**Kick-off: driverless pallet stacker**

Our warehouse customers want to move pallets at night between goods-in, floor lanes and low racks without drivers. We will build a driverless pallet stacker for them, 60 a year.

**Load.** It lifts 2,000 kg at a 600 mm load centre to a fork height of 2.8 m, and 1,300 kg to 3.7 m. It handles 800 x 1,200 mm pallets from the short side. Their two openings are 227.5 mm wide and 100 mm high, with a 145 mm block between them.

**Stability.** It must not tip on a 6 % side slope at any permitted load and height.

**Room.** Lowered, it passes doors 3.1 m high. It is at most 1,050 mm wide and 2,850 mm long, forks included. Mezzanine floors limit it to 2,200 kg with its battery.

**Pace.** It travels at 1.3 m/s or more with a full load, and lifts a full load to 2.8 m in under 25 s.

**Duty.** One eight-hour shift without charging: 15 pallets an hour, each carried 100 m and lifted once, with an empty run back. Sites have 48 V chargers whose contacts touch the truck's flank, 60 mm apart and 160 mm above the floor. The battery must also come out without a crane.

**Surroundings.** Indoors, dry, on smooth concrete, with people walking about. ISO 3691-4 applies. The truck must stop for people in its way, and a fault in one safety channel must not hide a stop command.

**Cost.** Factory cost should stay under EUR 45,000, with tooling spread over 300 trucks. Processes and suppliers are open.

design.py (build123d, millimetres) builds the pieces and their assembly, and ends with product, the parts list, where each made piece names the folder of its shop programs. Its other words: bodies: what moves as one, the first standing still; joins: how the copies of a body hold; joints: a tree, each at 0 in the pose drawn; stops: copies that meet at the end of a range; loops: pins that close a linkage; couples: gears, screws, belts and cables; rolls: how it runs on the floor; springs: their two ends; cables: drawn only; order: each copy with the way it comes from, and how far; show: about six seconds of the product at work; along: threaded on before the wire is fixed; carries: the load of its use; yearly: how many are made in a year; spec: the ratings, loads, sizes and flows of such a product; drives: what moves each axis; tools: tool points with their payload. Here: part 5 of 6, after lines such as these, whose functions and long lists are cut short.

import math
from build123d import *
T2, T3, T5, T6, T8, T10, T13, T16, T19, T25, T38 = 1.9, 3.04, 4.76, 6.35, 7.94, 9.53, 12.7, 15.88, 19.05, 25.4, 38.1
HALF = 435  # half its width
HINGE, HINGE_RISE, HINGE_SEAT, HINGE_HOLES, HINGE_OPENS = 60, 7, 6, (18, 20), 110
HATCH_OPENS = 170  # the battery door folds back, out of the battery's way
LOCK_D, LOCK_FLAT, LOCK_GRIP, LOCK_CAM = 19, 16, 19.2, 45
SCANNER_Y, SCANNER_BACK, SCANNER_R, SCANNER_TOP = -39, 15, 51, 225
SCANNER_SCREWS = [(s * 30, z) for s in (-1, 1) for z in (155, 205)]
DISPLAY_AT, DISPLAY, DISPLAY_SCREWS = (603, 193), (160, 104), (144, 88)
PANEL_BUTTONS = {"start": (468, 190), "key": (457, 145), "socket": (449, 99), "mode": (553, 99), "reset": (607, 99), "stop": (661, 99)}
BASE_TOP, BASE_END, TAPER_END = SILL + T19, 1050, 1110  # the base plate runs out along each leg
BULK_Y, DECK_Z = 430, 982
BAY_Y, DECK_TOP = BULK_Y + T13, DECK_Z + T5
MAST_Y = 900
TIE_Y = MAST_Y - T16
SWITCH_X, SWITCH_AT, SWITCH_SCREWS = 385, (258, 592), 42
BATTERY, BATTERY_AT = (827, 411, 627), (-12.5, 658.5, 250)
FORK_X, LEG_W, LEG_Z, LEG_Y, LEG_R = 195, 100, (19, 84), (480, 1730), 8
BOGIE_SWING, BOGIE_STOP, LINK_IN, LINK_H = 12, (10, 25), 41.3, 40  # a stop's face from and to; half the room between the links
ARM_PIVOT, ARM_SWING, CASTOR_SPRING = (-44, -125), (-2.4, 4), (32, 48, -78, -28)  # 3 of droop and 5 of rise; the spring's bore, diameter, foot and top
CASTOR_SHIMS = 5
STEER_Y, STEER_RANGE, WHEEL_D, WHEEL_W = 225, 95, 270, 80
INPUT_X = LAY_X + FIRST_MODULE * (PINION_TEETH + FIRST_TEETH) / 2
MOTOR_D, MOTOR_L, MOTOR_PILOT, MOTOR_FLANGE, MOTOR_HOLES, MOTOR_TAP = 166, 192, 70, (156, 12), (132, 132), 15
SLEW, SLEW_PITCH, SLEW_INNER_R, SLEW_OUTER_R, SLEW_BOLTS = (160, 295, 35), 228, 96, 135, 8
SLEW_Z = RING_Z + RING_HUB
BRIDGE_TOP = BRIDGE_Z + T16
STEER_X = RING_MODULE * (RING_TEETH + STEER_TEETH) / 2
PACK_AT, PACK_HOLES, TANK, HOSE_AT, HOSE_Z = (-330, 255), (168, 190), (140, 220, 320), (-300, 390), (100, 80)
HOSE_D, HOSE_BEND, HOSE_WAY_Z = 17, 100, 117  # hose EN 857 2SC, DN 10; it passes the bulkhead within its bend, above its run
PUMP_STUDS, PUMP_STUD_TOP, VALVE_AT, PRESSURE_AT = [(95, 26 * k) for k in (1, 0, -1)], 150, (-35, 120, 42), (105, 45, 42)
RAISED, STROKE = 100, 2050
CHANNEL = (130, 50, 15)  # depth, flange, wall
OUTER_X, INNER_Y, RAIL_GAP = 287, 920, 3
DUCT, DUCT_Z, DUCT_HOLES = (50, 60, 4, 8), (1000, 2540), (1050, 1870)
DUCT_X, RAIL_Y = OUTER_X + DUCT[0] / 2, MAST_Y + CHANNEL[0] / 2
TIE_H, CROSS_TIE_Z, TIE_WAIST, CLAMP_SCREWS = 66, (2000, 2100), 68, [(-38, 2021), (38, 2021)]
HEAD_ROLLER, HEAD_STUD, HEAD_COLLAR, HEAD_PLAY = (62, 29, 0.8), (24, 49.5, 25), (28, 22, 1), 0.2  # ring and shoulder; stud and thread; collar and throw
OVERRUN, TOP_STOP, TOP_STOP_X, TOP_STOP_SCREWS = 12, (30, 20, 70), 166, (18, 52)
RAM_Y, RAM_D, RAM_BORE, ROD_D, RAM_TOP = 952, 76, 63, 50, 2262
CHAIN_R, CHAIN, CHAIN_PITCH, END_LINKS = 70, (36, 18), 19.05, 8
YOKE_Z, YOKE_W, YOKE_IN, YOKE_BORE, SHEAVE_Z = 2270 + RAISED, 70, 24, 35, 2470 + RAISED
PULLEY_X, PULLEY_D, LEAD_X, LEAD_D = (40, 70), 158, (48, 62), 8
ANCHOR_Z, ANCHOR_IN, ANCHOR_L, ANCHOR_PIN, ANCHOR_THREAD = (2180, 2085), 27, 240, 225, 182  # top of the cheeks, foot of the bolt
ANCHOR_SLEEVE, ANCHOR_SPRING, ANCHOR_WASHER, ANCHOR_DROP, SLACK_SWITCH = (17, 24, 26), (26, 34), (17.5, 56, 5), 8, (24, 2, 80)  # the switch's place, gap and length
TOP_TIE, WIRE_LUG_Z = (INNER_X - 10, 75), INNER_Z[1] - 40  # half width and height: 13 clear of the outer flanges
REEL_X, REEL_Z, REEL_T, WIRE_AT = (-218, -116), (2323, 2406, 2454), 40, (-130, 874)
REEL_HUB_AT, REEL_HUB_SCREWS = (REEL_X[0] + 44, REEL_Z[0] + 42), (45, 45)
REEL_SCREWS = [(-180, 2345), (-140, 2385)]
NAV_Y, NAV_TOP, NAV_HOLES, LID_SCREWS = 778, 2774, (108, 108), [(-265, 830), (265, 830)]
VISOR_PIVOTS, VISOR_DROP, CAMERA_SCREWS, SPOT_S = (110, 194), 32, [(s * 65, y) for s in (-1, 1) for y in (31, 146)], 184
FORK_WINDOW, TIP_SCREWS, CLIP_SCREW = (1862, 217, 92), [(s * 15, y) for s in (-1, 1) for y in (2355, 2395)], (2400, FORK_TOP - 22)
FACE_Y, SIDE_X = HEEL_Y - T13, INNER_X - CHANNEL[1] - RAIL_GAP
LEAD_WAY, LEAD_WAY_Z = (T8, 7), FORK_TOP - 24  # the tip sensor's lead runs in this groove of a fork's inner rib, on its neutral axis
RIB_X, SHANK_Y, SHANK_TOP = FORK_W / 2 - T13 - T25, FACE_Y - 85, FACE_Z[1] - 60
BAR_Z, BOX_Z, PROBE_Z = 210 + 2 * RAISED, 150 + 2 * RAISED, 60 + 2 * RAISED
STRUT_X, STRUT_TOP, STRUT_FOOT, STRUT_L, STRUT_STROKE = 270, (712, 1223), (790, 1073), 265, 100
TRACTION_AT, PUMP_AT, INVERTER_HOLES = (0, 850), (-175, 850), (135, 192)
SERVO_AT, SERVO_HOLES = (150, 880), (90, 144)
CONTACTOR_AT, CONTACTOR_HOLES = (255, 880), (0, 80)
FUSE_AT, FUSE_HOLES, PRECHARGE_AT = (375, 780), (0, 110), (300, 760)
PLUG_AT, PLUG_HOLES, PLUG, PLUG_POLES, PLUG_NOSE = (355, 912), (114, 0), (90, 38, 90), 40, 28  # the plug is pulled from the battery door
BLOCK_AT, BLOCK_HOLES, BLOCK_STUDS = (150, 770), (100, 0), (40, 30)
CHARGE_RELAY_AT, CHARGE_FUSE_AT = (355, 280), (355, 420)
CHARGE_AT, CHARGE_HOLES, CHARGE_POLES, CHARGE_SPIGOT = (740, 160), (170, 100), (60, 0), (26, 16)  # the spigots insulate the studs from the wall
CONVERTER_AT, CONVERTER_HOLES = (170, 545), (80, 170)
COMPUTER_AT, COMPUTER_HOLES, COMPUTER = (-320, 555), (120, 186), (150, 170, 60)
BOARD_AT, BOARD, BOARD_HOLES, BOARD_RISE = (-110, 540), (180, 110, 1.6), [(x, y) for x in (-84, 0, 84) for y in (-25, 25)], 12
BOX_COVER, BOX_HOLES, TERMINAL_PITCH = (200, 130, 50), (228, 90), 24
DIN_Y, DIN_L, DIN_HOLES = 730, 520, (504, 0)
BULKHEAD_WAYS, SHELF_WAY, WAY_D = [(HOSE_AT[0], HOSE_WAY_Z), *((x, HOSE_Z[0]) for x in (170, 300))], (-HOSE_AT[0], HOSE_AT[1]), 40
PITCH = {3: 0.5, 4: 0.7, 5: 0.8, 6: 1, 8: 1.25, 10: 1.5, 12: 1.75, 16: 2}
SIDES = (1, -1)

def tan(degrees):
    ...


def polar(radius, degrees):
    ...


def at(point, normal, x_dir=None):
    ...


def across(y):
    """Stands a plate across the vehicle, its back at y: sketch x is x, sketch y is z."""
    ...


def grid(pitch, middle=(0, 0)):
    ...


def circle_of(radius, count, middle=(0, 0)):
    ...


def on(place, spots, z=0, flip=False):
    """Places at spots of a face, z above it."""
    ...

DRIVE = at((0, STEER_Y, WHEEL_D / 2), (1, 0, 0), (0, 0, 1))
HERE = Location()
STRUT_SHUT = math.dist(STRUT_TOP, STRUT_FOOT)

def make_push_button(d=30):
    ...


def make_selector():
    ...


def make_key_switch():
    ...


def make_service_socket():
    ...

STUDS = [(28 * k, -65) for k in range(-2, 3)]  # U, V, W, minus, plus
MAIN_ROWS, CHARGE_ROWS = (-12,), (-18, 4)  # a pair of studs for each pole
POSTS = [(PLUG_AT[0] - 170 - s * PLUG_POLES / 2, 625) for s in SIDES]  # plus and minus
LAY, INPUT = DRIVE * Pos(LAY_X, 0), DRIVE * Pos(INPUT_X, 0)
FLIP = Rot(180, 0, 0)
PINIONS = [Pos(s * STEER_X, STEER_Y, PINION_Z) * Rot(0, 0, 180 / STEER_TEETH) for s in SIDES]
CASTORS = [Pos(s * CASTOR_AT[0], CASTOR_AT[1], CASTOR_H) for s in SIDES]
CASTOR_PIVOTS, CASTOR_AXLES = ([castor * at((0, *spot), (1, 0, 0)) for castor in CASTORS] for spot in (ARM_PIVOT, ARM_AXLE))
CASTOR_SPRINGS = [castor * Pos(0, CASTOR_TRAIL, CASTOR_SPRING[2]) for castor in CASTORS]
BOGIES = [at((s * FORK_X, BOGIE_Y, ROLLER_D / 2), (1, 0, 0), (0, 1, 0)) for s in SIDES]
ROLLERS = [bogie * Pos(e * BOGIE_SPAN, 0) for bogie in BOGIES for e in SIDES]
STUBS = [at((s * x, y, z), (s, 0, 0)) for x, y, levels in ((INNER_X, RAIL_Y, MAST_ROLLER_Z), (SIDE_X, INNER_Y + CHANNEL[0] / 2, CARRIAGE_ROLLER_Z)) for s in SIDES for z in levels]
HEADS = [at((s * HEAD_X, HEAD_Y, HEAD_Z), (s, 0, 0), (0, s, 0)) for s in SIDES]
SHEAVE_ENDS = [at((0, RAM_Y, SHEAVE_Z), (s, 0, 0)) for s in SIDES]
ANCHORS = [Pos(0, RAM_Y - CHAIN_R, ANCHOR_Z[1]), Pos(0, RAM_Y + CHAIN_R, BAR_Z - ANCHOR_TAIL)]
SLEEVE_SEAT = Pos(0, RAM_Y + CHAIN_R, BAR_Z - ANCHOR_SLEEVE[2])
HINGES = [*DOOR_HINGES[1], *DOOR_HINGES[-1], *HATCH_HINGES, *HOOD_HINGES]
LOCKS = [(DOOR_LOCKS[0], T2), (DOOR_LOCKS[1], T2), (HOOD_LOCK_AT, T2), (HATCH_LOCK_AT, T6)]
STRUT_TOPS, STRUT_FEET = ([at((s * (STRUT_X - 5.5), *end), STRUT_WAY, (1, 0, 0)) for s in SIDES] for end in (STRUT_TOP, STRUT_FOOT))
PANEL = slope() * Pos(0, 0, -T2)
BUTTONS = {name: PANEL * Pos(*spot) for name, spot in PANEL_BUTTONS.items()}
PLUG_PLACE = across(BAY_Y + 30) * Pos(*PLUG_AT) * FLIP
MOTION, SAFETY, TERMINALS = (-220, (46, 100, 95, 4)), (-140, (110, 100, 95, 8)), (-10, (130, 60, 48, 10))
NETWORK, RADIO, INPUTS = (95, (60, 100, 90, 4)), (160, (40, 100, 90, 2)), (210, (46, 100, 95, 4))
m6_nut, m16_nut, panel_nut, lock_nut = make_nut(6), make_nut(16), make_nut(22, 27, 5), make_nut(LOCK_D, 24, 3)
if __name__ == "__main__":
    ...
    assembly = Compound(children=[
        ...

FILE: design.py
        BUTTONS["start"] * make_push_button(40),  # Start button-1
        BUTTONS["key"] * make_key_switch(),  # Key switch-1
        BUTTONS["socket"] * make_service_socket(),  # Service socket-1
        BUTTONS["mode"] * make_selector(),  # Mode selector-1
        BUTTONS["reset"] * make_push_button(),  # Reset button-1
        BUTTONS["stop"] * make_push_button(),  # Pause button-1
        *[place * Pos(0, 0, -T3) * FLIP * panel_nut for place in BUTTONS.values()],  # Button nut
    ])


# ---------------------------------------------------------------- pieces

RED, DARK, BLACK, STEEL = "#8e1b20 paint", "#2b3032 paint", "black plastic", "blackened steel"
S355, S235, DC01 = "structural steel S355", "mild steel S235", "steel DC01"
X, Y, Z = (1, 0, 0), (0, 1, 0), (0, 0, 1)

# Made pieces by material and finish, with their copies
MADE = {
    (S355, RED): {
        "Base plate": 1, "Leg haunch": 2, "Bulkhead": 1, "Rear wall": 1, "Wall rib": 1, "Drive cheek": 2, "Bridge": 1, "Steering stop": 2, "Castor shelf": 2, "Roller rail": 2,
        "Chock staple": 2},
    (S235, RED): {
        "Door wall": 1, "Far wall": 1, "Wall cap": 2, "Switch plate": 1, "Skirt": 1, "Skirt tab": 2, "Guard top": 1, "Guard foot": 1, "Guard cap": 2,
        "Lower keeper": 1, "Battery door": 1, "Arch plate": 1, "Hood lug": 2, "Arch lug": 2, "Sensor housing": 1, "Visor cheek": 2, "Visor": 1, "Front strip": 1, "Rear strip": 1},
    (DC01, RED): {"Lock door": 1, "Far door": 1, "Hood": 1, "Arch": 1, "Crown": 1, "Crown lid": 1},
    (S355, DARK): {
        "Leg": 2, "Nose plate": 2, "Pinned plate": 2, "Nose end": 2, "Bogie stop": 4, "Bogie link": 4, "Turntable": 1, "Hanger": 2, "Hanger gusset": 2, "Steering lug": 1,
        "Outer channel": 2, "Near duct": 1, "Far duct": 1, "Mast tie": 2, "Cross tie": 1, "Anchor cheek": 2, "Anchor seat": 1, "Head tie": 1, "Head bracket": 2, "Reel bracket": 1,
        "Near channel": 1, "Far channel": 1, "Foot tie": 1, "Top tie": 1, "Carriage stop": 2, "Wire lug": 1, "Yoke cheek": 2, "Chain keeper": 1, "Rod socket": 1, "Roller stub": 8,
        "Face plate": 1, "Carriage post": 2, "Carriage side": 2, "Anchor bar": 1, "Home flag": 1,
        "Fork rib": 2, "Near lead rib": 1, "Far lead rib": 1, "Shank tie": 2, "Near fork bar": 2, "Far fork bar": 2, "Fork": 2},
    (S235, DARK): {"Pendant holder": 1, "Scanner bracket": 1},
    (S235, "zinc steel"): {"Battery chock": 1, "Door keeper": 1, "Deck": 1, "Upper keeper": 1, "Hood keeper": 1},
    (DC01, "zinc steel"): {"Controller cover": 1, "Castor shim": 2 * CASTOR_SHIMS, "Pad shim": 2},
    ("aluminium 5052-H32", "aluminium"): {"Control panel": 1, "Edge carrier": 2},
    ("ductile iron", DARK): {"Gearcase": 1, "Gearcase cover": 1},
    ("case-hardening steel 16MnCr5", "steel"): {"Layshaft": 1, "Input shaft": 1, "First gear": 1, "Wheel gear": 1, "Steering pinion": 2},
    ("alloy steel 42CrMo4", "steel"): {"Wheel shaft": 1, "Ring gear": 1, "Bogie pin": 2, "Roller pin": 4, "Sheave pin": 1},
    ("steel C45", STEEL): {"Sheave": 1},
    ("acetal (POM)", BLACK): {"Cable pulley": 2, "Side pad": 2},
    ("FR4", "green"): {"Controller board": 1},
}

# Screws without a lock nut are set with thread locker
STANDARD = {
    "Cheek screw": (8, "ISO4762 M8x35"), "Castor screw": (8, "ISO4762 M10x30"), "Dowel": (2, "ISO2338 6x20"), "Cover screw": (8, "ISO4762 M8x25"),
    "Oil plug": (2, "ISO4762 M12x16"), "Wheel screw": (6, "ISO4762 M10x25"), "Tail screw": (1, "ISO4762 M12x25"), "Motor screw": (4, "ISO4762 M8x25"), "Encoder screw": (2, "ISO4762 M4x10"),
    "Layshaft bearing inner": (1, "BEARING 6204"), "Layshaft bearing outer": (1, "BEARING 6204"),
    "Input bearing inner": (2, "BEARING 6004"), "Input bearing outer": (2, "BEARING 6004"), "Hanger dowel": (2, "ISO2338 8x24"),
    "Brake screw": (3, "ISO4762 M6x60"), "Hanger screw": (4, "ISO4762 M12x35"), "Ring screw": (8, "ISO4762 M10x65"), "Bridge screw": (8, "ISO4762 M10x45"),
    "Steering screw": (8, "ISO4762 M6x25"), "Mast bolt": (4, "ISO4017 M16x30"), "Reel screw": (2, "ISO4762 M5x16"), "Home screw": (2, "ISO4762 M5x16"),
    "Head roller nut": (2, "ISO4035 M24x1.5"), "Pad screw": (4, "ISO7380 M5x16"), "Carriage stop screw": (4, "ISO4762 M10x30"), "Drop nut": (1, "ISO7040 M16"),
    "Cylinder screw": (2, "ISO4762 M8x30"), "Anchor nut": (5, "ISO4032 M16"), "Clamp screw": (1, "ISO4762 M5x25"), "Rod set screw": (1, "ISO4026 M8x16"),
    "Tip screw": (8, "ISO10642 M5x16"), "Carriage screw": (4, "ISO4762 M5x12"), "Pack screw": (4, "ISO4762 M8x25"), "Inverter screw": (8, "ISO4762 M6x25"),
    "Switchgear screw": (18, "ISO4762 M5x16"), "Isolator screw": (4, "ISO4762 M5x12"), "Reel hub screw": (4, "ISO4762 M4x12"), "Charging screw": (4, "ISO4762 M6x16"),
    "Deck screw": (8, "ISO4762 M6x16"), "Board screw": (6, "ISO4762 M3x6"), "Unit screw": (16, "ISO4762 M5x8"), "Scanner screw": (4, "ISO4762 M5x12"),
    "Bracket screw": (4, "ISO4762 M6x10"), "Hinge nut": (16, "ISO4032 M6"), "Fan screw": (4, "ISO4762 M4x30"), "Display screw": (4, "ISO4762 M3x8"),
    "Lid screw": (2, "ISO7380 M6x12"), "Navigation screw": (4, "ISO7380 M5x30"), "Housing screw": (4, "ISO7380 M6x12"), "Visor screw": (4, "ISO7380 M5x8"),
    "Camera screw": (4, "ISO7380 M5x12"), "Spot screw": (2, "ISO7380 M5x12"), "Holder screw": (2, "ISO7380 M4x8"), "Skirt screw": (4, "ISO7380 M8x16"),
    "Carrier screw": (8, "ISO7380 M6x10"), "Keeper screw": (2, "ISO7380 M5x16"), "Arch screw": (4, "ISO7380 M8x16"), "Panel screw": (4, "ISO7380 M4x8"),
    "Clip screw": (2, "ISO7380 M5x12"), "Visor nut": (4, "CLINCH M5"), "Panel nut": (4, "CLINCH M4"),
    "Wall hinge screw": (12, "ISO10642 M6x12"), "Door hinge screw": (4, "ISO10642 M6x12"), "Sheet hinge screw": (16, "ISO10642 M6x16"),
}


def threads(d, places, z0, z1, male=False, pitch=None):
    """Threads from z0 to z1 along each place."""
    return [{"male": male, "d": d, "pitch": pitch or PITCH[d], "from": list((place * Pos(0, 0, z0)).position), "to": list((place * Pos(0, 0, z1)).position)} for place in places]


M22 = threads(22, [HERE], 0, -14, True, 1.5)
M22_NUT = threads(22, [HERE], 0, 5, False, 1.5)

# Bought units: what is ordered, then each of its pieces with copies, finish, grams and threads
UNITS = {
    "polyurethane load roller 85 x 80 on two 6204 bearings, 850 kg": {"Roller sleeve": (4, "steel", 310), "Load roller": (4, "#e0a51c plastic", 1400)},
    "wrapped composite bush 20 x 23 x 10": {"Bogie bush": (4, "bronze", 7.6)},
    "slotted spring pin ISO 8752 6 x 40, heavy duty": {"Spring pin": (2, STEEL, 5.3)},
    # The spring (wire 8, free length 62, 217 N/mm) presses the wheel down with 2.6 kN, and with 3.7 as the arm meets its upper stop. The drive wheel keeps 5 kN at the least.
    "sprung swivel castor 100 x 80, polyurethane, 1000 kg rolling and 1500 kg standing, travel 8": {
        "Castor plate": (2, "zinc steel", 2100), "Castor fork": (2, "zinc steel", 2500), "Castor arm": (2, "zinc steel", 1200),
        "Castor spring": (2, STEEL, 250), "Castor wheel": (2, "#e0a51c plastic", 1900)},
    "polyurethane drive wheel 270 x 80, iron centre, pilot 45, six holes on 80, 1500 kg": {"Drive wheel": (1, "#e0a51c plastic", 11000)},
    "washer DIN 440 M12, 44 x 4": {"Wheel washer": (1, "zinc steel", 44)},
    "tapered roller bearing 30209, 45 x 85 x 20.75": {"Wheel bearing cup": (1, "steel", 155), "Wheel bearing cone": (1, "steel", 320)},
    "tapered roller bearing ISO 355 3DB, 30 x 62 x 17.25": {"Tail bearing cup": (1, "steel", 80), "Tail bearing cone": (1, "steel", 150)},
    "cylindrical roller bearing NJ 204 E, 20 x 47 x 14, separable": {"Pinion bearing inner": (1, "steel", 29), "Pinion bearing outer": (1, "steel", 81)},
    "shim ring DIN 988 30 x 42 x 0.5, steel": {"Tail shim": (1, "steel", 3)},
    "shim ring DIN 988 35 x 45 x 1, steel": {"Yoke shim": (2, "steel", 5)},
    "shim ring DIN 988 40 x 50 x 1, steel": {"Inner shim": (8, "steel", 6), "Outer shim": (8, "steel", 6)},
    "flat sealing ring DIN 7603 12 x 16 x 1.5, copper, for M12": {"Plug ring": (3, "copper", 1)},
    "gearbox breather plug M12, brass": {"Breather": (1, "brass", 30, threads(12, [HERE], 0, -14, True))},
    "rotary shaft seal 60 x 90 x 8, type A, nbr": {"Wheel seal": (1, "black rubber", 45)},
    "rotary shaft seal 20 x 35 x 7, type A, nbr": {"Input seal": (1, "black rubber", 8)},
    "rotary shaft seal 20 x 30 x 5, type A, nbr": {"Brake seal": (1, "black rubber", 4)},
    "gearbox sealing cap 68 x 8, nbr": {"Tail cap": (1, "black rubber", 35)},
    "feather key DIN 6885 A 12 x 8 x 22, steel C45": {"Wheel gear key": (1, "steel", 15)},
    "feather key DIN 6885 A 8 x 7 x 14, steel C45": {"First gear key": (1, "steel", 5)},
    "feather key DIN 6885 A 6 x 6 x 32, steel C45": {"Motor key": (1, "steel", 9)},
    "feather key DIN 6885 A 6 x 6 x 20, steel C45": {"Brake key": (1, "steel", 5), "Pinion key": (2, "steel", 5)},
    "shaft circlip DIN 471 40 x 1.75, groove 37.5 x 1.85": {"Wheel gear circlip": (1, STEEL, 6), "Guide circlip": (8, STEEL, 6)},
    "shaft circlip DIN 471 35 x 1.5, groove 33 x 1.6": {"Sheave circlip": (2, STEEL, 4)},
    "shaft circlip DIN 471 20 x 1.2, groove 19 x 1.3": {"Brake circlip": (1, STEEL, 1.3), "Pinion circlip": (2, STEEL, 1.3), "Pulley circlip": (2, STEEL, 1.3)},
    "AC traction motor 48 V 3 kW, 2650 rpm, 10.8 N m, hollow shaft 20": {
        "Traction motor": (1, DARK, 16500, threads(4, on(HERE, grid((0, 70)), -MOTOR_L), 0, 10)),
        "Traction rotor": (1, "steel", 5500)},
    "two-channel safety encoder 58 mm, bearingless, with a second quadrature output for the drive, 24 V": {"Motor encoder": (1, "aluminium", 220)},
    "spring-applied brake 32 N m, 24 V, bore 20, 148 x 54.9": {"Brake body": (1, STEEL, 3785), "Brake disc": (1, "steel", 415)},
    "sealed four-point slewing bearing 160 x 295 x 35": {
        "Slewing inner ring": (1, STEEL, 5000), "Slewing outer ring": (1, STEEL, 7000, threads(10, on(HERE, circle_of(SLEW_OUTER_R, SLEW_BOLTS)), 0, SLEW[2]))},
    "planetary servo gear motor 48 V 400 W, 60:1, 50 rpm, 68 N m": {"Steering motor": (1, DARK, 5600), "Steering motor shaft": (1, "steel", 400)},
    "two-channel absolute safety encoder on a bearing block, 24 V": {"Steering encoder": (1, "aluminium", 1300), "Steering encoder shaft": (1, "steel", 400)},
    "hydraulic power pack 48 V 4.5 kW, 14 L/min, 180 bar, 9 L tank, with check, relief and lowering valves and a two-channel pressure sensor": {"Hydraulic pack": (1, DARK, 36000)},
    "single-acting hydraulic cylinder 63 / 50, stroke 2050, 200 bar, with burst valve": {
        "Cylinder barrel": (1, DARK, 27000, threads(8, [at((x, MAST_Y - RAM_Y, z - BASE_TOP), Y) for x, z in CLAMP_SCREWS], 0, 12)), "Cylinder rod": (1, STEEL, 34000)},
    "leaf chain BL646, 120 kN, with two M16 anchor bolts": {"Chain anchor": (2, "zinc steel", 550, threads(16, [HERE], 0, ANCHOR_THREAD, True)), "Leaf chain": (1, STEEL, 580)},
    "steel spacer sleeve 17 x 24 x 26": {"Anchor sleeve": (1, "zinc steel", 46)},
    "compression spring 4 x 34, free length 39, 32 N/mm": {"Anchor spring": (1, STEEL, 45)},
    "washer DIN 440 M16, 56 x 5": {"Anchor washer": (1, "zinc steel", 87)},
    "inductive safety switch M12x1, flush, 24 V, range 4 mm": {"Slack switch": (1, "chrome", 35, threads(12, [HERE], 0, SLACK_SWITCH[2] - 6, True, 1))},
    "thin panel nut M12x1, hexagon 17": {"Switch nut": (1, "chrome", 4, threads(12, [HERE], 0, 4, False, 1))},
    "twin clamp for two 8 mm leads, polypropylene": {"Lead clamp": (1, BLACK, 12)},
    "mast roller 40 x 99.5 x 33, sealed, with side thrust face": {"Guide roller inner": (8, "steel", 500), "Guide roller outer": (8, STEEL, 1000)},
    "stud-type track roller NUKRE 62, 62 x 29, with eccentric collar, stud M24x1.5": {
        "Head roller stud": (2, "steel", 480, threads(HEAD_STUD[0], [HERE], HEAD_STUD[1] - HEAD_STUD[2], HEAD_STUD[1], True, 1.5)), "Head roller": (2, "steel", 340)},
    "large washer ISO 7093 M8, 24 x 2, blackened": {"Cylinder washer": (2, STEEL, 6.2)},
    "wrapped composite bush 35 x 39 x 40": {"Sheave bush": (1, "bronze", 70)},
    "reel-type height encoder 3 m, absolute, two safe channels, 24 V": {
        "Wire reel": (1, "#1f62b4 plastic", 900, threads(5, on(HERE, REEL_SCREWS), 0, 12) + threads(4, on(HERE, grid(REEL_HUB_SCREWS, REEL_HUB_AT), REEL_T), 0, -10)),
        "Reel encoder": (1, BLACK, 300), "Reel plug": (1, "chrome", 15)},
    "inductive safety switch 24 V, range 15 mm": {"Home switch": (1, BLACK, 90)},

    "photoelectric load sensor 24 V": {"Load switch": (1, BLACK, 90)},
    "photoelectric fork tip sensor with bumper, 24 V": {"Tip sensor": (2, BLACK, 250, threads(5, on(HERE, TIP_SCREWS), -T6, -T6 - 12)), "Tip bumper": (2, "aluminium", 140)},
    "sensor distribution box, 4 ports, 24 V": {"Junction box": (1, BLACK, 300)},
    "navigation laser scanner 360 degrees, Ethernet, 24 V 12 W": {
        "Navigation scanner": (1, BLACK, 1300, threads(5, on(HERE, grid(NAV_HOLES)), 0, -14)), "Navigation window": (1, "#7a2a22 plastic", 150), "Navigation cap": (1, BLACK, 100)},
    "safety laser scanner, Ethernet, 24 V 7 W": {
        "Safety scanner": (1, "#e8c21a plastic", 1000, threads(5, on(across(SCANNER_BACK - SCANNER_Y), SCANNER_SCREWS), 0, 12)), "Scanner optics": (1, BLACK, 200),
        "Scanner display": (1, "#8d9698 plastic", 3)},
    "obstacle depth camera, Ethernet, 24 V 10 W": {
        "Depth camera": (1, "aluminium", 1400, threads(5, on(HERE, CAMERA_SCREWS), -T3, -T3 - 12)), "Camera glass": (1, BLACK, 10)},
    "LED warning spot lamp 24 V 10 W": {"Spot lamp": (1, BLACK, 700, threads(5, on(HERE, grid((22, 0), (0, 22))), 0, 12)), "Spot glass": (1, "#2a2d33 plastic", 60)},
    "amber LED signal lamp 24 V 3 W, M22": {"Amber lamp": (2, "#f08a12 plastic", 90, M22)},
    "WLAN whip aerial, M22 foot": {"Aerial": (1, BLACK, 40, M22)},
    "thin panel nut M22x1.5, hexagon 27": {"Crown nut": (3, BLACK, 3, M22_NUT), "Stop nut": (2, BLACK, 3, M22_NUT), "Button nut": (6, BLACK, 3, M22_NUT)},
    "hand control pendant, 10 keys, one of them a two-channel enabling switch, 24 V": {"Pendant": (1, BLACK, 380), "Pendant keys": (1, "#c9ccce plastic", 60)},
    "AC motor inverter 48 V 250 A with encoder input and safe torque off, CAN": {"Traction inverter": (1, "aluminium", 2600), "Pump inverter": (1, "aluminium", 2600)},
    "servo drive 48 V 30 A with safe torque off, CAN": {"Steering drive": (1, "aluminium", 900)},
    "sealed DC contactor 48 V 400 A, coil 24 V": {"Main contactor": (1, BLACK, 650)},
    "precharge relay 48 V with a resistor of 22 ohms, coil 24 V": {"Precharge relay": (1, BLACK, 180)},
    "bolt-down fuse 80 V 250 A in its holder": {"Main fuse": (1, BLACK, 200)},
    "sealed two-pole DC contactor 48 V 125 A, coil 24 V": {"Charging contactor": (1, BLACK, 600)},
    "bolt-down fuse 80 V 125 A in its holder": {"Charging fuse": (1, BLACK, 200)},
    "two-way holder with bolt-down fuses 58 V, 30 A and 15 A": {"Fuse block": (1, BLACK, 110)},
    "two-pole battery socket 48 V 320 A, for a bulkhead": {"Battery socket": (1, BLACK, 550)},
    "two-pole battery plug 48 V 320 A": {"Battery plug": (1, BLACK, 450)},
    "battery isolator switch 48 V 400 A": {"Isolator": (1, BLACK, 600)},
    "conveyor roller 50 with a sprung axle 15, 200 kg": {"Battery roller": (6, "zinc steel", 1500)},
    "lead-acid traction battery 48 V 360 Ah in a DIN 43531 A tray": {"Battery": (1, DARK, 560000)},
    "charging contact block, two poles with insulating spigots, 48 V 100 A": {
        "Charging plate": (1, "#2f7d3a plastic", 700), "Plus contact": (1, "brass", 150), "Minus contact": (1, "brass", 150)},
    "male-female hexagon standoff M3 x 12 + 4.5, brass": {"Standoff": (6, "brass", 2, threads(3, [HERE], 0, -4.5, True) + threads(3, [HERE], BOARD_RISE, BOARD_RISE - 7))},
    "isolated DC converter 48 V to 24 V 15 A, fused": {"Converter": (1, "aluminium", 1100)},
    "fanless navigation computer, four cores, 8 GB, Ethernet, 24 V 35 W": {"Navigation computer": (1, "aluminium", 1700)},
    "warning buzzer 24 V 1 W": {"Buzzer": (1, BLACK, 70)},
    "top hat rail EN 60715 35 x 7.5": {"Mounting rail": (1, "zinc steel", 180)},
    "safety controller 24 V with twenty safe inputs, eight safe outputs and a bus for its modules": {"Safety controller": (1, "#e8c21a plastic", 550)},
    "safe motion monitor 24 V with three encoder inputs and eight safe inputs": {"Motion monitor": (1, "#e8c21a plastic", 280)},
    "safe input module 24 V with sixteen inputs": {"Input module": (1, "#e8c21a plastic", 200)},
    "fused terminal row, 10 ways, 24 V": {"Terminal row": (1, "grey plastic", 250)},
    "Ethernet switch, 8 ports, 24 V": {"Network switch": (1, "grey plastic", 350)},
    "WLAN client 24 V": {"Wireless client": (1, "grey plastic", 250)},
    "rubber safety edge with contact strip, 22 x 27, self-adhesive": {"Safety edge": (2, "black rubber", 450)},
    "self-adhesive EPDM foam strip 6 x 4": {"Hood seal": (2, "black foam", 3)},
    "self-adhesive EPDM foam strip 5 x 3": {"Deck seal": (2, "black foam", 1.5)},
    "open rubber grommet for a 36 hole in 5 plate": {"Harness grommet": (4, "black rubber", 5)},
    "open rubber grommet for a 14 hole in 5 plate": {"Pendant grommet": (1, "black rubber", 2)},
    "open rubber grommet for a 40 hole in 13 plate": {"Chassis grommet": (3, "black rubber", 11)},
    "open rubber grommet for a 40 hole in 16 plate": {"Shelf grommet": (2, "black rubber", 13)},
    "open rubber grommet for a 30 hole in 16 plate": {"Bridge grommet": (3, "black rubber", 9)},
    "open rubber grommet for a 30 hole in 13 plate": {"Wall grommet": (1, "black rubber", 8)},
    "open rubber grommet for a 30 hole in 4 plate": {"Duct grommet": (3, "black rubber", 4)},
    "open rubber grommet for a 40 hole in 3 sheet": {"Housing grommet": (2, "black rubber", 5)},
    "rubber edge trim for 5 plate, cut to a slot 130 x 60": {"Deck grommet": (2, "black rubber", 16)},
    "black die-cast surface hinge 60 x 60 with a stop at 110 degrees": {"Fixed leaf": (6, "black paint", 95), "Swing leaf": (6, "black paint", 85)},
    "black die-cast surface hinge 60 x 60 with a stop at 170 degrees": {"Wide fixed leaf": (2, "black paint", 90), "Wide swing leaf": (2, "black paint", 80)},
    "quarter-turn cam lock, double bit, M19, grip adjustable from 17 to 22": {
        "Lock barrel": (4, "chrome", 35, threads(LOCK_D, [HERE], 0, 0.2 - LOCK_GRIP, True, 1)), "Lock cam": (4, "chrome", 40)},
    "thin panel nut M19x1, hexagon 24": {"Lock nut": (4, "zinc steel", 5, threads(LOCK_D, [HERE], 0, 3, False, 1))},
    "gas spring 6 / 15 with eyes, stroke 100, 265 long, 350 N": {"Gas spring tube": (2, STEEL, 85), "Gas spring rod": (2, "chrome", 40)},
    "shoulder screw 8 x 11, M6": {"Strut screw": (4, STEEL, 11, threads(6, [HERE], 0, -8, True))},
    "fan 120 x 25, 24 V 4 W": {"Fan": (1, BLACK, 160)},
    "yellow legend disc 64 for a stop button": {"Stop legend": (2, "#e8c21a plastic", 4)},
    "emergency stop button 22 mm, 40 mm head, twist release, 2 NC": {"Stop button": (2, "#d0201c plastic", 60, M22)},
    "operator display 4.3 inch with two button inputs, CAN, 24 V 4 W": {"Display": (1, "#d5d8da plastic", 380, threads(3, on(HERE, grid(DISPLAY_SCREWS)), 0, 6)), "Display screen": (1, "#3b4a58 plastic", 15)},
    "white push button 22 mm, 40 mm head, 1 NO": {"Start button": (1, "white plastic", 45, M22)},
    "key switch 22 mm, 2 positions": {"Key switch": (1, BLACK, 70, M22)},
    "Ethernet service socket 22 mm": {"Service socket": (1, "chrome", 30, M22)},
    "selector switch 22 mm, 2 positions": {"Mode selector": (1, BLACK, 40, M22)},
    "blue push button 22 mm, 1 NO": {"Reset button": (1, "#4f9bd0 plastic", 35, M22)},
    "white push button 22 mm, 1 NC": {"Pause button": (1, "white plastic", 35, M22)},
}

PIECES, COUNT = {}, {}
for (material, finish), names in MADE.items():
    for name, COUNT[name] in names.items():
        PIECES[name] = {"folder": name.lower().replace(" ", "_"), "material": material, "finish": finish}
for name, (COUNT[name], bought) in STANDARD.items():
    PIECES[name] = {"bought": bought, "finish": "steel" if bought.startswith(("BEARING", "ISO2338")) else "zinc steel"}
for bought, names in UNITS.items():
    for name, (COUNT[name], *data) in names.items():
        PIECES[name] = {"bought": bought, **dict(zip(["finish", "grams", "threads"], data))}
for ending, material in (("seal", "rubber NBR"), ("Tail cap", "rubber NBR"), ("Hood seal", "foam"), ("Deck seal", "foam"), ("Safety edge", "rubber EPDM"),
                         ("grommet", "rubber EPDM"), ("circlip", "spring steel"), (" spring", "spring steel"), ("Spring pin", "spring steel")):
    for name in PIECES:
        if name.endswith(ending):
            PIECES[name]["material"] = material


def copies(*names):
    """Copies by name: "Leg" is all of them, "Leg-1" one, "Leg-1-2" a run."""
    found = []
    for name in names:
        piece, *numbers = name.split("-")
        first, last = (int(numbers[0]), int(numbers[-1])) if numbers else (1, COUNT.get(piece, 0))
        found += [name] if name[0] == "@" else [f"{piece}-{k}" for k in range(first, last + 1)]
    return found


def join(how, name, *others):
    """Joins a copy to each of the others."""
    return [[a, b, how] for a in copies(name) for b in copies(*others)]


def pairs(how, name, other):
    """Joins copies one to one, or evenly where the first are more."""
    first, second = copies(name), copies(other)
    return [[a, second[k * len(second) // len(first)], how] for k, a in enumerate(first)]


# ---------------------------------------------------------------- bodies and joints

BODIES = {
    "frame": copies("Base plate"),
    "steering": copies("Turntable", "Hanger", "Hanger gusset", "Steering lug", "Hanger dowel", "Hanger screw", "Ring gear", "Slewing inner ring", "Ring screw",
                       "Gearcase", "Gearcase cover", "Dowel", "Cover screw", "Oil plug", "Plug ring", "Breather", "Tail cap",
                       "Wheel bearing cup", "Tail bearing cup", "Wheel seal", "Input seal", "Brake seal", "Pinion bearing outer", "Layshaft bearing outer", "Input bearing outer",
                       "Traction motor", "Motor screw", "Motor encoder", "Encoder screw", "Brake body", "Brake screw"),
    "traction": copies("Wheel shaft", "Wheel gear", "Wheel gear key", "Wheel gear circlip", "Wheel bearing cone", "Tail shim", "Tail bearing cone", "Wheel washer", "Tail screw",
                       "Drive wheel", "Wheel screw"),
    "layshaft": copies("Layshaft", "First gear", "First gear key", "Pinion bearing inner", "Layshaft bearing inner"),
    "rotor": copies("Input shaft", "Input bearing inner", "Motor key", "Traction rotor", "Brake key", "Brake disc", "Brake circlip"),
    "steering pinion": copies("Steering motor shaft", "Steering pinion-1", "Pinion key-1", "Pinion circlip-1"),
    "encoder pinion": copies("Steering encoder shaft", "Steering pinion-2", "Pinion key-2", "Pinion circlip-2"),
    "mast": copies("Near channel", "Far channel", "Foot tie", "Top tie", "Carriage stop", "Carriage stop screw", "Wire lug", "Yoke cheek", "Chain keeper", "Rod socket",
                   "Rod set screw", "Cylinder rod", "Sheave pin", "Yoke shim", "Sheave circlip", "Pulley circlip",
                   "Roller stub-1-4", "Guide roller inner-1-4", "Guide circlip-1-4", "Inner shim-1-4", "Outer shim-1-4"),
    "forks": copies("Face plate", "Carriage post", "Carriage side", "Anchor bar", "Home flag", "Fork rib", "Near lead rib", "Far lead rib", "Shank tie",
                    "Near fork bar", "Far fork bar", "Fork", "Tip sensor", "Tip bumper", "Tip screw", "Clip screw", "Load switch", "Junction box", "Carriage screw",
                    "Slack switch", "Switch nut", "Anchor spring", "Roller stub-5-8", "Guide roller inner-5-8", "Guide circlip-5-8", "Inner shim-5-8", "Outer shim-5-8"),
    "anchor": copies("Chain anchor-2", "Drop nut", "Anchor nut-4-5", "Anchor washer", "Anchor sleeve"),
    "sheave": copies("Sheave", "Sheave bush"),
    "lock door": copies("Lock door", "Swing leaf-1-2", "Sheet hinge screw-1-4", "Hinge nut-1-4", "Lock barrel-1-2", "Lock nut-1-2"),
    "far door": copies("Far door", "Swing leaf-3-4", "Sheet hinge screw-5-8", "Hinge nut-5-8"),
    "battery door": copies("Battery door", "Wide swing leaf", "Door hinge screw", "Lock barrel-4", "Lock nut-4"),
    "hood": copies("Hood", "Hood lug", "Swing leaf-5-6", "Sheet hinge screw-9-12", "Hinge nut-9-12", "Lock barrel-3", "Lock nut-3", "Strut screw-1", "Strut screw-3",
                   "Control panel", "Panel screw", "Panel nut", "Display", "Display screen", "Display screw", "Start button", "Key switch", "Service socket", "Mode selector",
                   "Reset button", "Pause button", "Button nut"),
}
JOINTS, STOPS_AT, LOOPS, SPRINGS = [], [], [], []


def joint(name, parent, place, way=1, members=(), kind="hinge", **more):
    """A joint along the z of a place; it moves the body of its own name."""
    if members:
        BODIES[name] = copies(*members)
    JOINTS.append({"name": name, "type": kind, "on": parent, "moves": name, "at": list(place.position), "axis": list(place.z_axis.direction * way), **more})


def stop(name, value, *between):
    STOPS_AT.append({"joint": name, "at": value, "between": list(between)})


def spring(name, foot, top, place, length):
    """A coil spring that stands at a place, between two bodies."""
    SPRINGS.append({"copy": name, "from": [foot, list(place.position)], "to": [top, list((place * Pos(0, 0, length)).position)]})


TRAVEL, LOCK_TURN, HOOD_OPENS = [-RAISED, STROKE - RAISED], 90, 65
joint("steering", "frame", Pos(0, STEER_Y, SLEW_Z), range=[-STEER_RANGE, STEER_RANGE])
for name, place in (("traction", DRIVE), ("layshaft", LAY), ("rotor", INPUT)):
    joint(name, "steering", place)
for name, place in zip(("steering pinion", "encoder pinion"), PINIONS):
    joint(name, "frame", place)
joint("mast", "frame", Pos(0, RAM_Y, YOKE_Z), kind="slide", range=TRAVEL)
joint("forks", "mast", Pos(0, INNER_Y + CHANNEL[0] / 2, BAR_Z), kind="slide", range=[TRAVEL[0], TRAVEL[1] + OVERRUN])
stop("forks", TRAVEL[1] + OVERRUN, "Carriage side-1", "Carriage stop-1")
joint("anchor", "forks", SLEEVE_SEAT, kind="slide", range=[-ANCHOR_DROP, 0], holds_by="load")
stop("anchor", 0, "Anchor sleeve-1", "Anchor bar-1")
stop("anchor", -ANCHOR_DROP, "Drop nut-1", "Anchor bar-1")
spring("Anchor spring-1", "anchor", "forks", SLEEVE_SEAT, ANCHOR_SLEEVE[2])
joint("battery plug", "frame", PLUG_PLACE, members=["Battery plug"], kind="slide", range=[0, PLUG_NOSE - 1], comes_out=True)
# The chain, the leads and the channels turn the sheave, the pulleys and the guide rollers; they are listed as free
joint("sheave", "mast", SHEAVE_ENDS[0])
for value in TRAVEL:
    stop("mast", value, "Cylinder rod-1", "Cylinder barrel-1")
for k, place in enumerate(STUBS, 1):
    joint(f"guide roller {k}", "mast" if k <= 4 else "forks", place, members=[f"Guide roller outer-{k}"])
for k in (1, 2):
    both = f"{2 * k - 1}-{2 * k}"
    joint(f"cable pulley {k}", "mast", SHEAVE_ENDS[k - 1], members=[f"Cable pulley-{k}"])
    joint(f"head roller {k}", "frame", HEADS[k - 1], members=[f"Head roller-{k}"])
    joint(f"bogie {k}", "frame", BOGIES[k - 1], members=[f"{name}-{both}" for name in ("Bogie link", "Bogie bush", "Roller pin", "Roller sleeve")],
          range=[-BOGIE_SWING, BOGIE_SWING], holds_by="load")
    for value in (-BOGIE_SWING, BOGIE_SWING):
        stop(f"bogie {k}", value, f"Bogie link-{2 * k}", f"Bogie stop-{2 * k}")
    for n in (2 * k - 1, 2 * k):
        joint(f"load roller {n}", f"bogie {k}", ROLLERS[n - 1], members=[f"Load roller-{n}"])
    joint(f"castor {k}", "frame", CASTORS[k - 1], members=[f"Castor fork-{k}", f"Castor spring-{k}"])
    joint(f"castor arm {k}", f"castor {k}", CASTOR_PIVOTS[k - 1], members=[f"Castor arm-{k}"], range=list(ARM_SWING), holds_by="load")
    for value in ARM_SWING:
        stop(f"castor arm {k}", value, f"Castor arm-{k}", f"Castor fork-{k}")
    spring(f"Castor spring-{k}", f"castor arm {k}", f"castor {k}", CASTOR_SPRINGS[k - 1], CASTOR_SPRING[3] - CASTOR_SPRING[2])
    joint(f"castor wheel {k}", f"castor arm {k}", CASTOR_AXLES[k - 1], members=[f"Castor wheel-{k}"])
UNLOCKED = {f"lock {k}": LOCK_TURN for k in (1, 2)}
for name, k, way, opens, after in (("lock door", 1, Z, HINGE_OPENS, UNLOCKED), ("far door", 3, (0, 0, -1), HINGE_OPENS, {**UNLOCKED, "lock door": 90}),
                                   ("battery door", 5, (0, 0, -1), HATCH_OPENS, {"lock 4": LOCK_TURN}), ("hood", 7, (-1, 0, 0), HOOD_OPENS, {"lock 3": LOCK_TURN})):
    joint(name, "frame", at((HINGES[k - 1] * Pos(0, 0, HINGE_RISE)).position, way), range=[0, opens], after=after,
          holds_by=["Gas spring rod-1", "Gas spring tube-1"] if name == "hood" else "hand")
stop("lock door", HINGE_OPENS, "Swing leaf-1", "Fixed leaf-1")
stop("far door", HINGE_OPENS, "Swing leaf-3", "Fixed leaf-3")
stop("battery door", HATCH_OPENS, "Wide swing leaf-1", "Wide fixed leaf-1")
for k, (parent, way) in enumerate((("lock door", 1), ("lock door", -1), ("hood", 1), ("battery door", 1)), 1):
    joint(f"lock {k}", parent, LOCKS[k - 1][0], way, [f"Lock cam-{k}"], range=[0, LOCK_TURN], holds_by=[f"Lock cam-{k}", f"Lock barrel-{k}"])
for k, (top, foot) in enumerate(zip(STRUT_TOPS, STRUT_FEET), 1):
    joint(f"gas spring {k}", "hood", at(top.position, X), members=[f"Gas spring tube-{k}"])
    joint(f"gas spring rod {k}", f"gas spring {k}", foot, members=[f"Gas spring rod-{k}"], kind="slide", range=[0, STRUT_L - STRUT_SHUT])
    LOOPS.append({"between": [f"gas spring rod {k}", "frame"], "at": list(foot.position), "axis": X})

JOINS = [
    # chassis
    *join("weld", "Base plate", "Bulkhead", "Rear wall", "Door wall", "Far wall", "Leg", "Leg haunch"), *pairs("weld", "Leg haunch", "Leg"),
    *join("weld", "Bulkhead", "Door wall", "Far wall", "Drive cheek", "Castor shelf", "Roller rail-1", "Front strip", "Switch plate"),
    *join("weld", "Rear wall", "Door wall", "Far wall", "Leg", "Leg haunch", "Roller rail-2", "Rear strip", "Wall cap"), *join("weld", "Wall rib", "Rear wall", "Door wall", "Far wall"),
    *join("weld", "Door wall", "Wall cap-1", "Chock staple", "Castor shelf-1"), *join("weld", "Far wall", "Wall cap-2", "Castor shelf-2"),
    *pairs("weld", "Castor shelf", "Drive cheek"), *pairs("weld", "Steering stop", "Drive cheek"),
    *[link for name in ("Leg", "Nose end") for plate in ("Nose plate", "Pinned plate") for link in pairs("weld", name, plate)],
    *[link for k, plate in enumerate(("Nose plate-1", "Pinned plate-1", "Pinned plate-2", "Nose plate-2"), 1) for link in join("weld", f"Bogie stop-{k}", plate)],
    *pairs("press", "Bogie bush", "Bogie link"), *pairs("press", "Spring pin", "Pinned plate"),
    *join("rests", "Battery roller", "Roller rail"), *join("rests", "Battery", "Battery roller"), *join("rests", "Battery chock", "Chock staple-1"),
    # drive unit; the joint of case and cover is closed with liquid sealant, which is not drawn
    *join("weld", "Turntable", "Hanger", "Hanger gusset", "Steering lug"), *pairs("weld", "Hanger gusset", "Hanger"),
    *join("press", "Gearcase", "Dowel", "Hanger dowel", "Wheel seal", "Input seal"), *join("press", "Gearcase cover", "Brake seal", "Tail cap"),
    *join("press", "Wheel shaft", "Wheel bearing cone", "Tail bearing cone", "Wheel gear"), *join("press", "Layshaft", "Pinion bearing inner", "Layshaft bearing inner", "First gear"),
    *join("press", "Input shaft", "Input bearing inner"),
    *join("glue", "Steering motor shaft", "Steering pinion-1"), *join("glue", "Steering encoder shaft", "Steering pinion-2"),  # anaerobic retaining compound, 25 MPa, on degreased seats
    *join("snap", "Wheel gear circlip", "Wheel shaft"), *join("snap", "Brake circlip", "Input shaft"),
    *join("snap", "Pinion circlip-1", "Steering motor shaft"), *join("snap", "Pinion circlip-2", "Steering encoder shaft"),
    # mast and carriage
    *pairs("snap", "Guide circlip", "Roller stub"), *join("snap", "Sheave pin", "Sheave circlip", "Pulley circlip"),
    *join("weld", "Outer channel", "Mast tie", "Cross tie", "Head tie"), *pairs("weld", "Head bracket", "Outer channel"), *join("weld", "Outer channel-1", "Near duct"),
    *join("weld", "Outer channel-2", "Far duct", "Reel bracket"), *join("weld", "Anchor cheek", "Cross tie", "Anchor seat"),
    *join("weld", "Near channel", "Foot tie", "Top tie", "Roller stub-1-2"), *join("weld", "Far channel", "Foot tie", "Top tie", "Roller stub-3-4"),
    *join("weld", "Yoke cheek", "Top tie", "Rod socket", "Chain keeper"), *join("weld", "Top tie", "Wire lug"), *join("press", "Sheave", "Sheave bush"),
    *join("weld", "Face plate", "Carriage post", "Carriage side", "Anchor bar", "Home flag", "Fork rib", "Near lead rib", "Far lead rib", "Near fork bar", "Far fork bar"),
    *join("weld", "Anchor bar", "Carriage side"), *pairs("weld", "Shank tie", "Carriage side"), *pairs("weld", "Roller stub-5-8", "Carriage side"),
    *[link for name in ("Fork rib", "Near fork bar", "Far fork bar") for link in pairs("weld", name, "Fork")], *pairs("weld", "Fork rib", "Shank tie"),
    *join("weld", "Near lead rib", "Fork-1", "Shank tie-1", "Far fork bar-1"), *join("weld", "Far lead rib", "Fork-2", "Shank tie-2", "Near fork bar-2"),
    *join("weld", "Fork rib-1", "Near fork bar-1"), *join("weld", "Fork rib-2", "Far fork bar-2"),
    # covers
    *join("weld", "Crown", "Crown lid"), *join("weld", "Sensor housing", "Visor cheek"), *join("rests", "Pendant", "Pendant holder"),
    *join("weld", "Deck", "Upper keeper", "Hood keeper"), *join("glue", "Deck", "Deck seal"),
    *join("snap", "Mounting rail", "Motion monitor", "Safety controller", "Terminal row", "Network switch", "Wireless client", "Input module"),
    *join("weld", "Skirt", "Skirt tab", "Guard top", "Guard foot", "Guard cap", "Lower keeper"),
    *join("weld", "Guard top", "Guard cap-1"), *join("weld", "Guard foot", "Guard cap-2"), *pairs("glue", "Safety edge", "Edge carrier"),
    *join("glue", "Door wall", "Hood seal-1"), *join("glue", "Far wall", "Hood seal-2"),
    *join("press", "Visor", "Visor nut"), *join("press", "Control panel", "Panel nut"),
    *join("weld", "Hood", "Hood lug"), *join("weld", "Arch plate", "Arch", "Arch lug"), *join("weld", "Arch", "Arch lug"),
]




def lead(d, *route, finish="black rubber", bend=None):
    """A cable along straight runs with rounded corners. A name in the route is the body that carries the points after it."""
    body, points = "frame", []
    for item in route:
        if isinstance(item, str):
            body = item
        else:
            points.append((body, Vector(item)))
    runs = [b - a for (_, a), (_, b) in zip(points, points[1:])]
    turns = [0, *(tan(a.get_angle(b) / 2) for a, b in zip(runs, runs[1:])), 0]
    through = [(*points[0], runs[0])]
    for k, (body, corner) in enumerate(points[1:-1], 1):
        room = [0.98 * runs[j].length / (turns[j] + turns[j + 1]) for j in (k - 1, k) if turns[k] > 1e-3]
        if room:
            radius, before, after = min(bend or 4.5 * d, *room), runs[k - 1].normalized(), runs[k].normalized()
            crown = corner + (after - before).normalized() * radius * (math.hypot(1, turns[k]) - 1)
            through += [(body, corner - before * radius * turns[k], before), (body, crown, before + after), (body, corner + after * radius * turns[k], after)]
        else:
            through.append((body, corner, runs[k]))
    through.append((*points[-1], runs[-1]))
    return {"d": d, "finish": finish, "through": [[body, [round(v, 2) for v in point], [round(v, 4) for v in way.normalized()]] for body, point, way in through]}


def local(place, *points):
    return [tuple((place * Pos(*point)).position) for point in points]


def stud(unit, k, out=0):
    """An inverter's stud, and a point out in front of it."""
    x, z = unit[0] + STUDS[k][0], unit[1] + STUDS[k][1]
    return [(x, BULK_Y - 75, z), (x, BULK_Y - 75 - out, z)]


def stud_link(k, rise):
    """From the side of a stud of the traction inverter to the same stud of the pump inverter."""
    (a, _, z), (b, _, _) = stud(TRACTION_AT, k)[0], stud(PUMP_AT, k)[0]
    y, side = BULK_Y - 68, math.copysign(8.5, rise)
    return [(a, y, z + side), (a, y, z + rise), (b, y, z + rise), (b, y, z + side)]


def port(unit, k, row, level):
    """From a terminal of a unit on the rail up to a level."""
    x, (wide, deep, high, poles) = unit
    spot = x + (k + 0.5 - poles / 2) * wide / poles, DIN_Y + row * (deep / 2 - 12)
    return [(*spot, DECK_TOP + high - 2), (*spot, level)]


def tab(k, row, level=None):
    """From a terminal at the controller board's front (-1) or rear (1) edge, out of its cover and up to a level."""
    x, z = BOARD_AT[0] + TERMINAL_PITCH * (k - 3), DECK_TOP + BOARD_RISE + BOARD[2] + 3
    y = BOARD_AT[1] + row * (BOARD[1] / 2 + 45)
    return [(x, BOARD_AT[1] + row * (BOARD[1] / 2 - 3), z), (x, y, z), *([(x, y, level)] if level else [])]


def way_down(start, x, y):
    """On at the same height to a slot in the deck, and down through it."""
    return [*start, (x, y, start[-1][2]), (x, y, DECK_Z - 10)]


def way_back(start, x, z=DUCT_HOLES[0]):
    """On at the same height to the arch plate, and down to one of its holes."""
    return [*start, (x, TIE_Y - 50, start[-1][2]), (x, TIE_Y - 50, z)]


def duct_run(start, side, k, top):
    """Into a duct, at the k-th place round its hole, and up it."""
    dx, dz = polar(7.5, 72 * k + 18)
    x, y, z = side * DUCT_X + dx, RAIL_Y - dz, DUCT_HOLES[0] + dz
    over = [(side * 200, TIE_Y - 50, start[-1][2])] if abs(start[-1][0]) < 150 else []
    return [*way_back([*start, *over], x, z), (x, y, z), (x, y, top)]


def over_sheave(x):
    top = SHEAVE_Z + CHAIN_R
    return ["mast", (x, RAM_Y - CHAIN_R, top), (x, RAM_Y + CHAIN_R, top), "forks"]


def carriage_lead(start, x):
    y, top = MAST_Y + 18, CROSS_TIE_Z[1]
    return lead(LEAD_D, *way_back(start, x), (x, y, DUCT_HOLES[0]), (x, y, top - 15), (x, RAM_Y - CHAIN_R, top + 65), *over_sheave(x),
                (x, RAM_Y + CHAIN_R, BOX_Z), (x, FACE_Y - 45, BOX_Z), bend=CHAIN_R)


def panel_lead(name, depth, end):
    """From the back of a control, behind the panel, to the back of another unit."""
    spot = PANEL_BUTTONS[name]
    return lead(3, "hood", *local(PANEL, (*spot, -40), (*spot, -depth), (*end[:2], -depth), end))


def pole(unit, x, z, high, out=0):
    """A stud of a unit on the bulkhead, and a point out in front of it."""
    return [(unit[0] + x, BULK_Y - rise, unit[1] + z) for rise in ((high, high + out) if out else (high,))]


def charging_run(s, row):
    """From a charging contact under the battery, through the bulkhead and up through the castor's shelf to a pole of its contactor."""
    (x, y), lane, z = SHELF_WAY, CHARGE_AT[0] + s * CHARGE_POLES[0] / 2, CHARGE_RELAY_AT[1] + row
    return [(CHARGE_SPIGOT[1] + 18 - HALF, lane, CHARGE_AT[1]), (x + 7 * s, lane, CHARGE_AT[1]), (x + 7 * s, 520, HOSE_Z[0]), (x + 7 * s, y, HOSE_Z[0]), (x + 7 * s, y, z - 35),
            (x - 12, LUG_Y, z), (CHARGE_RELAY_AT[0] - 25, LUG_Y, z)]


def battery_lead(k, turn_y):
    """From the plug to a post of the battery, in a loop that lets the plug be pulled and laid on the cells."""
    (x, y), z = POSTS[k], BATTERY_AT[2] + BATTERY[2] + 20
    return ["battery plug", (PLUG_X[k], PLUG_PLACE.position.Y + PLUG[2], PLUG_AT[1]), "frame", (PLUG_X[k], turn_y, PLUG_AT[1]), (x, turn_y, z), (x, y + 11, z)]


def pump_lead(k):
    start, (x, y) = stud(PUMP_AT, k)[0], (a + b for a, b in zip(PACK_AT, PUMP_STUDS[k]))
    return lead(10, start, (start[0], y, start[2]), *([(x, y, start[2] - 38)] if k else []), (x, y, BRIDGE_TOP + PUMP_STUD_TOP))


RED_LEAD = {"finish": "red rubber"}
U, V, W, MINUS, PLUS = range(5)
PLUG_X, SOCKET_Y, LUG_Y = [PLUG_AT[0] + s * PLUG_POLES / 2 for s in SIDES], BULK_Y - 56, BULK_Y - 78
ISOLATOR_X, MOTOR_Z = SWITCH_X + T5 - 76, WHEEL_D / 2 + INPUT_X
TERMINAL_Z, FUSE_Z = MOTOR_Z + MOTOR_D / 2 + 3, [FUSE_AT[1] + 32 * s for s in SIDES]
FUSE_Y, CONTACTOR_Y, CONTACTOR_Z, SERVO_Y, SIGNAL_Y, SIGNAL_Z = BULK_Y - 45, BULK_Y - 85, CONTACTOR_AT[1] + MAIN_ROWS[0], BULK_Y - 58, BULK_Y - 75, TRACTION_AT[1] + 60
LOW_Z, FORK_LEAD = DECK_TOP + 20, (FORK_X - RIB_X - T25 + LEAD_WAY[1] / 2, LEAD_WAY_Z)
VALVE, PRESSURE = (local(Pos(*PACK_AT, BRIDGE_TOP), spot)[0] for spot in (VALVE_AT, PRESSURE_AT))
COMPUTER_Y, MODE_AT, SOCKET_AT = COMPUTER_AT[1] + COMPUTER[1] / 2 - 1, PANEL_BUTTONS["mode"], PANEL_BUTTONS["socket"]
LEVEL = [DECK_TOP + 122 + 4 * k for k in range(26)]

# Rail 48 V, battery 360 Ah, 198 A rated and 328 A for seconds: plug 320 A, fuse 250 A, then isolator and contactor of 400 A, in 50 mm2 cable, to
#   the traction inverter (motor 70 A, 200 A peak, 3 x 16 mm2), the pump inverter (110 A, 3 x 25 mm2) and, through 30 A, the steering drive (10 A).
#   The precharge relay bridges the open contactor through its resistor until the drives' capacitors are full.
#   The converter takes its 48 V ahead of the contactor, through 15 A. Both taps to the fuse block are 16 mm2, which the main fuse protects against a short.
#   Both charging contacts are dead until their own contactor closes at the charger; they reach the battery through 125 A.
# Rail 24 V, converter 15 A, fused in the terminal row, to
#   the safety controller: both stop buttons (4), both edges (4), safety scanner (2), fork tip sensors (2) and slack chain switch (2) on 14 of its 20 inputs;
#     the coils of both contactors and the precharge relay, the brake, the lowering valve's supply and the drives' safe torque off (2) on 7 of its 8 outputs,
#     so that a stop cuts all drives and drops the brake;
#   its motion monitor: motor, steering and height encoders; home switch (2), pressure sensor (2), key, mode and reset on 7 of its 8 inputs. It picks the
#     scanner's field, and holds the truck to its load chart and to creep speed with the forks raised;
#   its input module: the pendant's nine keys and two-channel enabling switch on 11 of 16 inputs;
#   the motor's encoder, whose second output has a lead of its own to the traction inverter;
#   the navigation computer, which holds the map, reads the scanner and the camera and steers the truck;
#   the controller board, its way to the CAN bus of the drives and the display: load switch in; lowering valve, lamps, spot lamp and buzzer out;
#   the navigation scanner, the depth camera, the wireless client (aerial), the fan, which blows outward, and the network switch that links them all
#     and the service socket.
# A lead holds all the cores of its unit, and the ties that hold the leads to the plates are not drawn
CABLES = [
    # lift chain, hydraulic hose and the height encoder's wire
    *[lead(CHAIN[1], (x, RAM_Y - CHAIN_R, ANCHOR_Z[1] + ANCHOR_PIN + END_LINKS * CHAIN_PITCH), *over_sheave(x), *local(ANCHORS[1], (x, 0, ANCHOR_L + 15)),
           "anchor", *local(ANCHORS[1], (x, 0, ANCHOR_L - 5)), finish=STEEL) for x in (-CHAIN[1] / 2, CHAIN[1] / 2)],
    lead(HOSE_D, (*HOSE_AT, BRIDGE_TOP + 20), (*HOSE_AT, HOSE_Z[0]), (HOSE_AT[0], 570, HOSE_Z[0]), (0, 680, HOSE_Z[0]), (0, 800, HOSE_Z[1]),
         (0, RAM_Y - RAM_BORE / 2 - 18, HOSE_Z[1]), bend=HOSE_BEND),
    lead(1, (*WIRE_AT, REEL_Z[2]), "mast", (*WIRE_AT, WIRE_LUG_Z - 14), finish="steel"),
    # 48 V
    lead(13, *battery_lead(0, 790), **RED_LEAD), lead(13, *battery_lead(1, 750)),
    lead(13, (PLUG_X[0], SOCKET_Y, PLUG_AT[1]), (PLUG_X[0], 320, PLUG_AT[1]), (FUSE_AT[0], 320, FUSE_Z[0]), (FUSE_AT[0], FUSE_Y, FUSE_Z[0]), **RED_LEAD),
    lead(13, (FUSE_AT[0], FUSE_Y, FUSE_Z[1]), (FUSE_AT[0], 330, FUSE_Z[1]), (262, 350, 574), (262, SWITCH_AT[0], 574), (ISOLATOR_X, SWITCH_AT[0], 574), **RED_LEAD),
    lead(13, (ISOLATOR_X, SWITCH_AT[0], 610), (266, SWITCH_AT[0], 610), (273, SWITCH_AT[0], CONTACTOR_Z), (273, CONTACTOR_Y, CONTACTOR_Z), **RED_LEAD),
    lead(13, (237, CONTACTOR_Y, CONTACTOR_Z), (237, 280, CONTACTOR_Z), *stud(TRACTION_AT, PLUS, 75)[::-1], **RED_LEAD),
    lead(13, (PLUG_X[1], SOCKET_Y, PLUG_AT[1]), (PLUG_X[1], 305, PLUG_AT[1]), (PLUG_X[1], 305, 670), (28, 305, 670), *stud(TRACTION_AT, MINUS, 50)[::-1]),
    lead(11, *stud_link(PLUS, -60), **RED_LEAD), lead(11, *stud_link(MINUS, 60)),
    lead(4, (273, LUG_Y, CONTACTOR_Z - 7), (273, LUG_Y, 800), *pole(PRECHARGE_AT, -12, 18, 50, 28)[::-1], **RED_LEAD),
    lead(4, *pole(PRECHARGE_AT, -12, -18, 50, 20), (260, LUG_Y, 770), (260, LUG_Y, CONTACTOR_Z - 23), (242, LUG_Y, CONTACTOR_Z - 5), **RED_LEAD),
    *[lead(9, *stud(TRACTION_AT, k, 130), (22 * (k - 1), STEER_Y, 690), (22 * (k - 1), STEER_Y, 640), "steering", (22 * (k - 1), STEER_Y, TERMINAL_Z)) for k in (U, V, W)],
    *[pump_lead(k) for k in (U, V, W)],
    lead(9, (237, LUG_Y, CONTACTOR_Z - 7), (237, LUG_Y, BLOCK_AT[1] - 15), *pole(BLOCK_AT, 20, -15, 35, 43)[::-1], **RED_LEAD),
    lead(5, *pole(BLOCK_AT, 20, 15, 35, 50), (180, 345, 833), (180, SERVO_Y, 833), **RED_LEAD),
    lead(5, (28, 362, 776.5), (28, 362, 750), (120, 335, 750), (120, 335, 833), (120, SERVO_Y, 833)),
    lead(8, (SERVO_AT[0], SERVO_Y, 833), (SERVO_AT[0], 320, 833), (STEER_X, 300, 900), (STEER_X, STEER_Y, 900), (STEER_X, STEER_Y, BRIDGE_TOP + 270)),
    lead(9, *charging_run(-1, CHARGE_ROWS[0]), **RED_LEAD), lead(9, *charging_run(1, CHARGE_ROWS[1])),
    lead(9, *pole(CHARGE_RELAY_AT, 18, CHARGE_ROWS[0], 85, 45), *pole(CHARGE_FUSE_AT, 0, -32, 45, 85)[::-1], **RED_LEAD),
    lead(9, *pole(CHARGE_FUSE_AT, 0, 32, 45, 60), (ISOLATOR_X + 7, SWITCH_AT[0], 500), (ISOLATOR_X + 7, SWITCH_AT[0], 567), **RED_LEAD),
    lead(9, *((x, LUG_Y, CHARGE_RELAY_AT[1] + CHARGE_ROWS[1]) for x in (380, 410)), (410, LUG_Y, 440), (340, 400, 520), (340, 400, PLUG_AT[1] - 27)),
    lead(9, (280, LUG_Y, CONTACTOR_Z), (310, LUG_Y, CONTACTOR_Z), (310, LUG_Y, 695), (130, LUG_Y, 695), *pole(BLOCK_AT, -20, -15, 35, 43)[::-1], **RED_LEAD),
    lead(4, *pole(BLOCK_AT, -20, 15, 35, 75), (195, 320, 810), (175, 330, 950), (175, 330, LOW_Z), (175, CONVERTER_AT[1] - 75, LOW_Z), **RED_LEAD),

    lead(4, (36.5, 362, 785), (42, 340, 830), (70, 335, 940), (70, 335, LOW_Z), (150, 430, LOW_Z), (150, CONVERTER_AT[1] - 75, LOW_Z)),
    # 24 V and network
    lead(7, (CONVERTER_AT[0], CONVERTER_AT[1] + 75, LOW_Z), (CONVERTER_AT[0], 655, LOW_Z), (CONVERTER_AT[0], 655, LEVEL[0]), *port(TERMINALS, 9, -1, LEVEL[0])[::-1]),
    lead(6, *port(TERMINALS, 3, -1, LEVEL[1]), *tab(6, 1, LEVEL[1])[::-1]),
    lead(5, *port(TERMINALS, 1, -1, LEVEL[0]), *port(SAFETY, 7, -1, LEVEL[0])[::-1]),
    lead(5, *port(TERMINALS, 6, 1, LEVEL[1]), *port(NETWORK, 0, 1, LEVEL[1])[::-1]),
    lead(5, *port(TERMINALS, 7, -1, LEVEL[2]), *port(RADIO, 0, -1, LEVEL[2])[::-1]),
    lead(5, *port(NETWORK, 3, -1, LEVEL[0]), *port(RADIO, 1, -1, LEVEL[0])[::-1]),
    lead(5, *port(NETWORK, 0, -1, LEVEL[3]), *port(SAFETY, 7, 1, LEVEL[3])[::-1]),
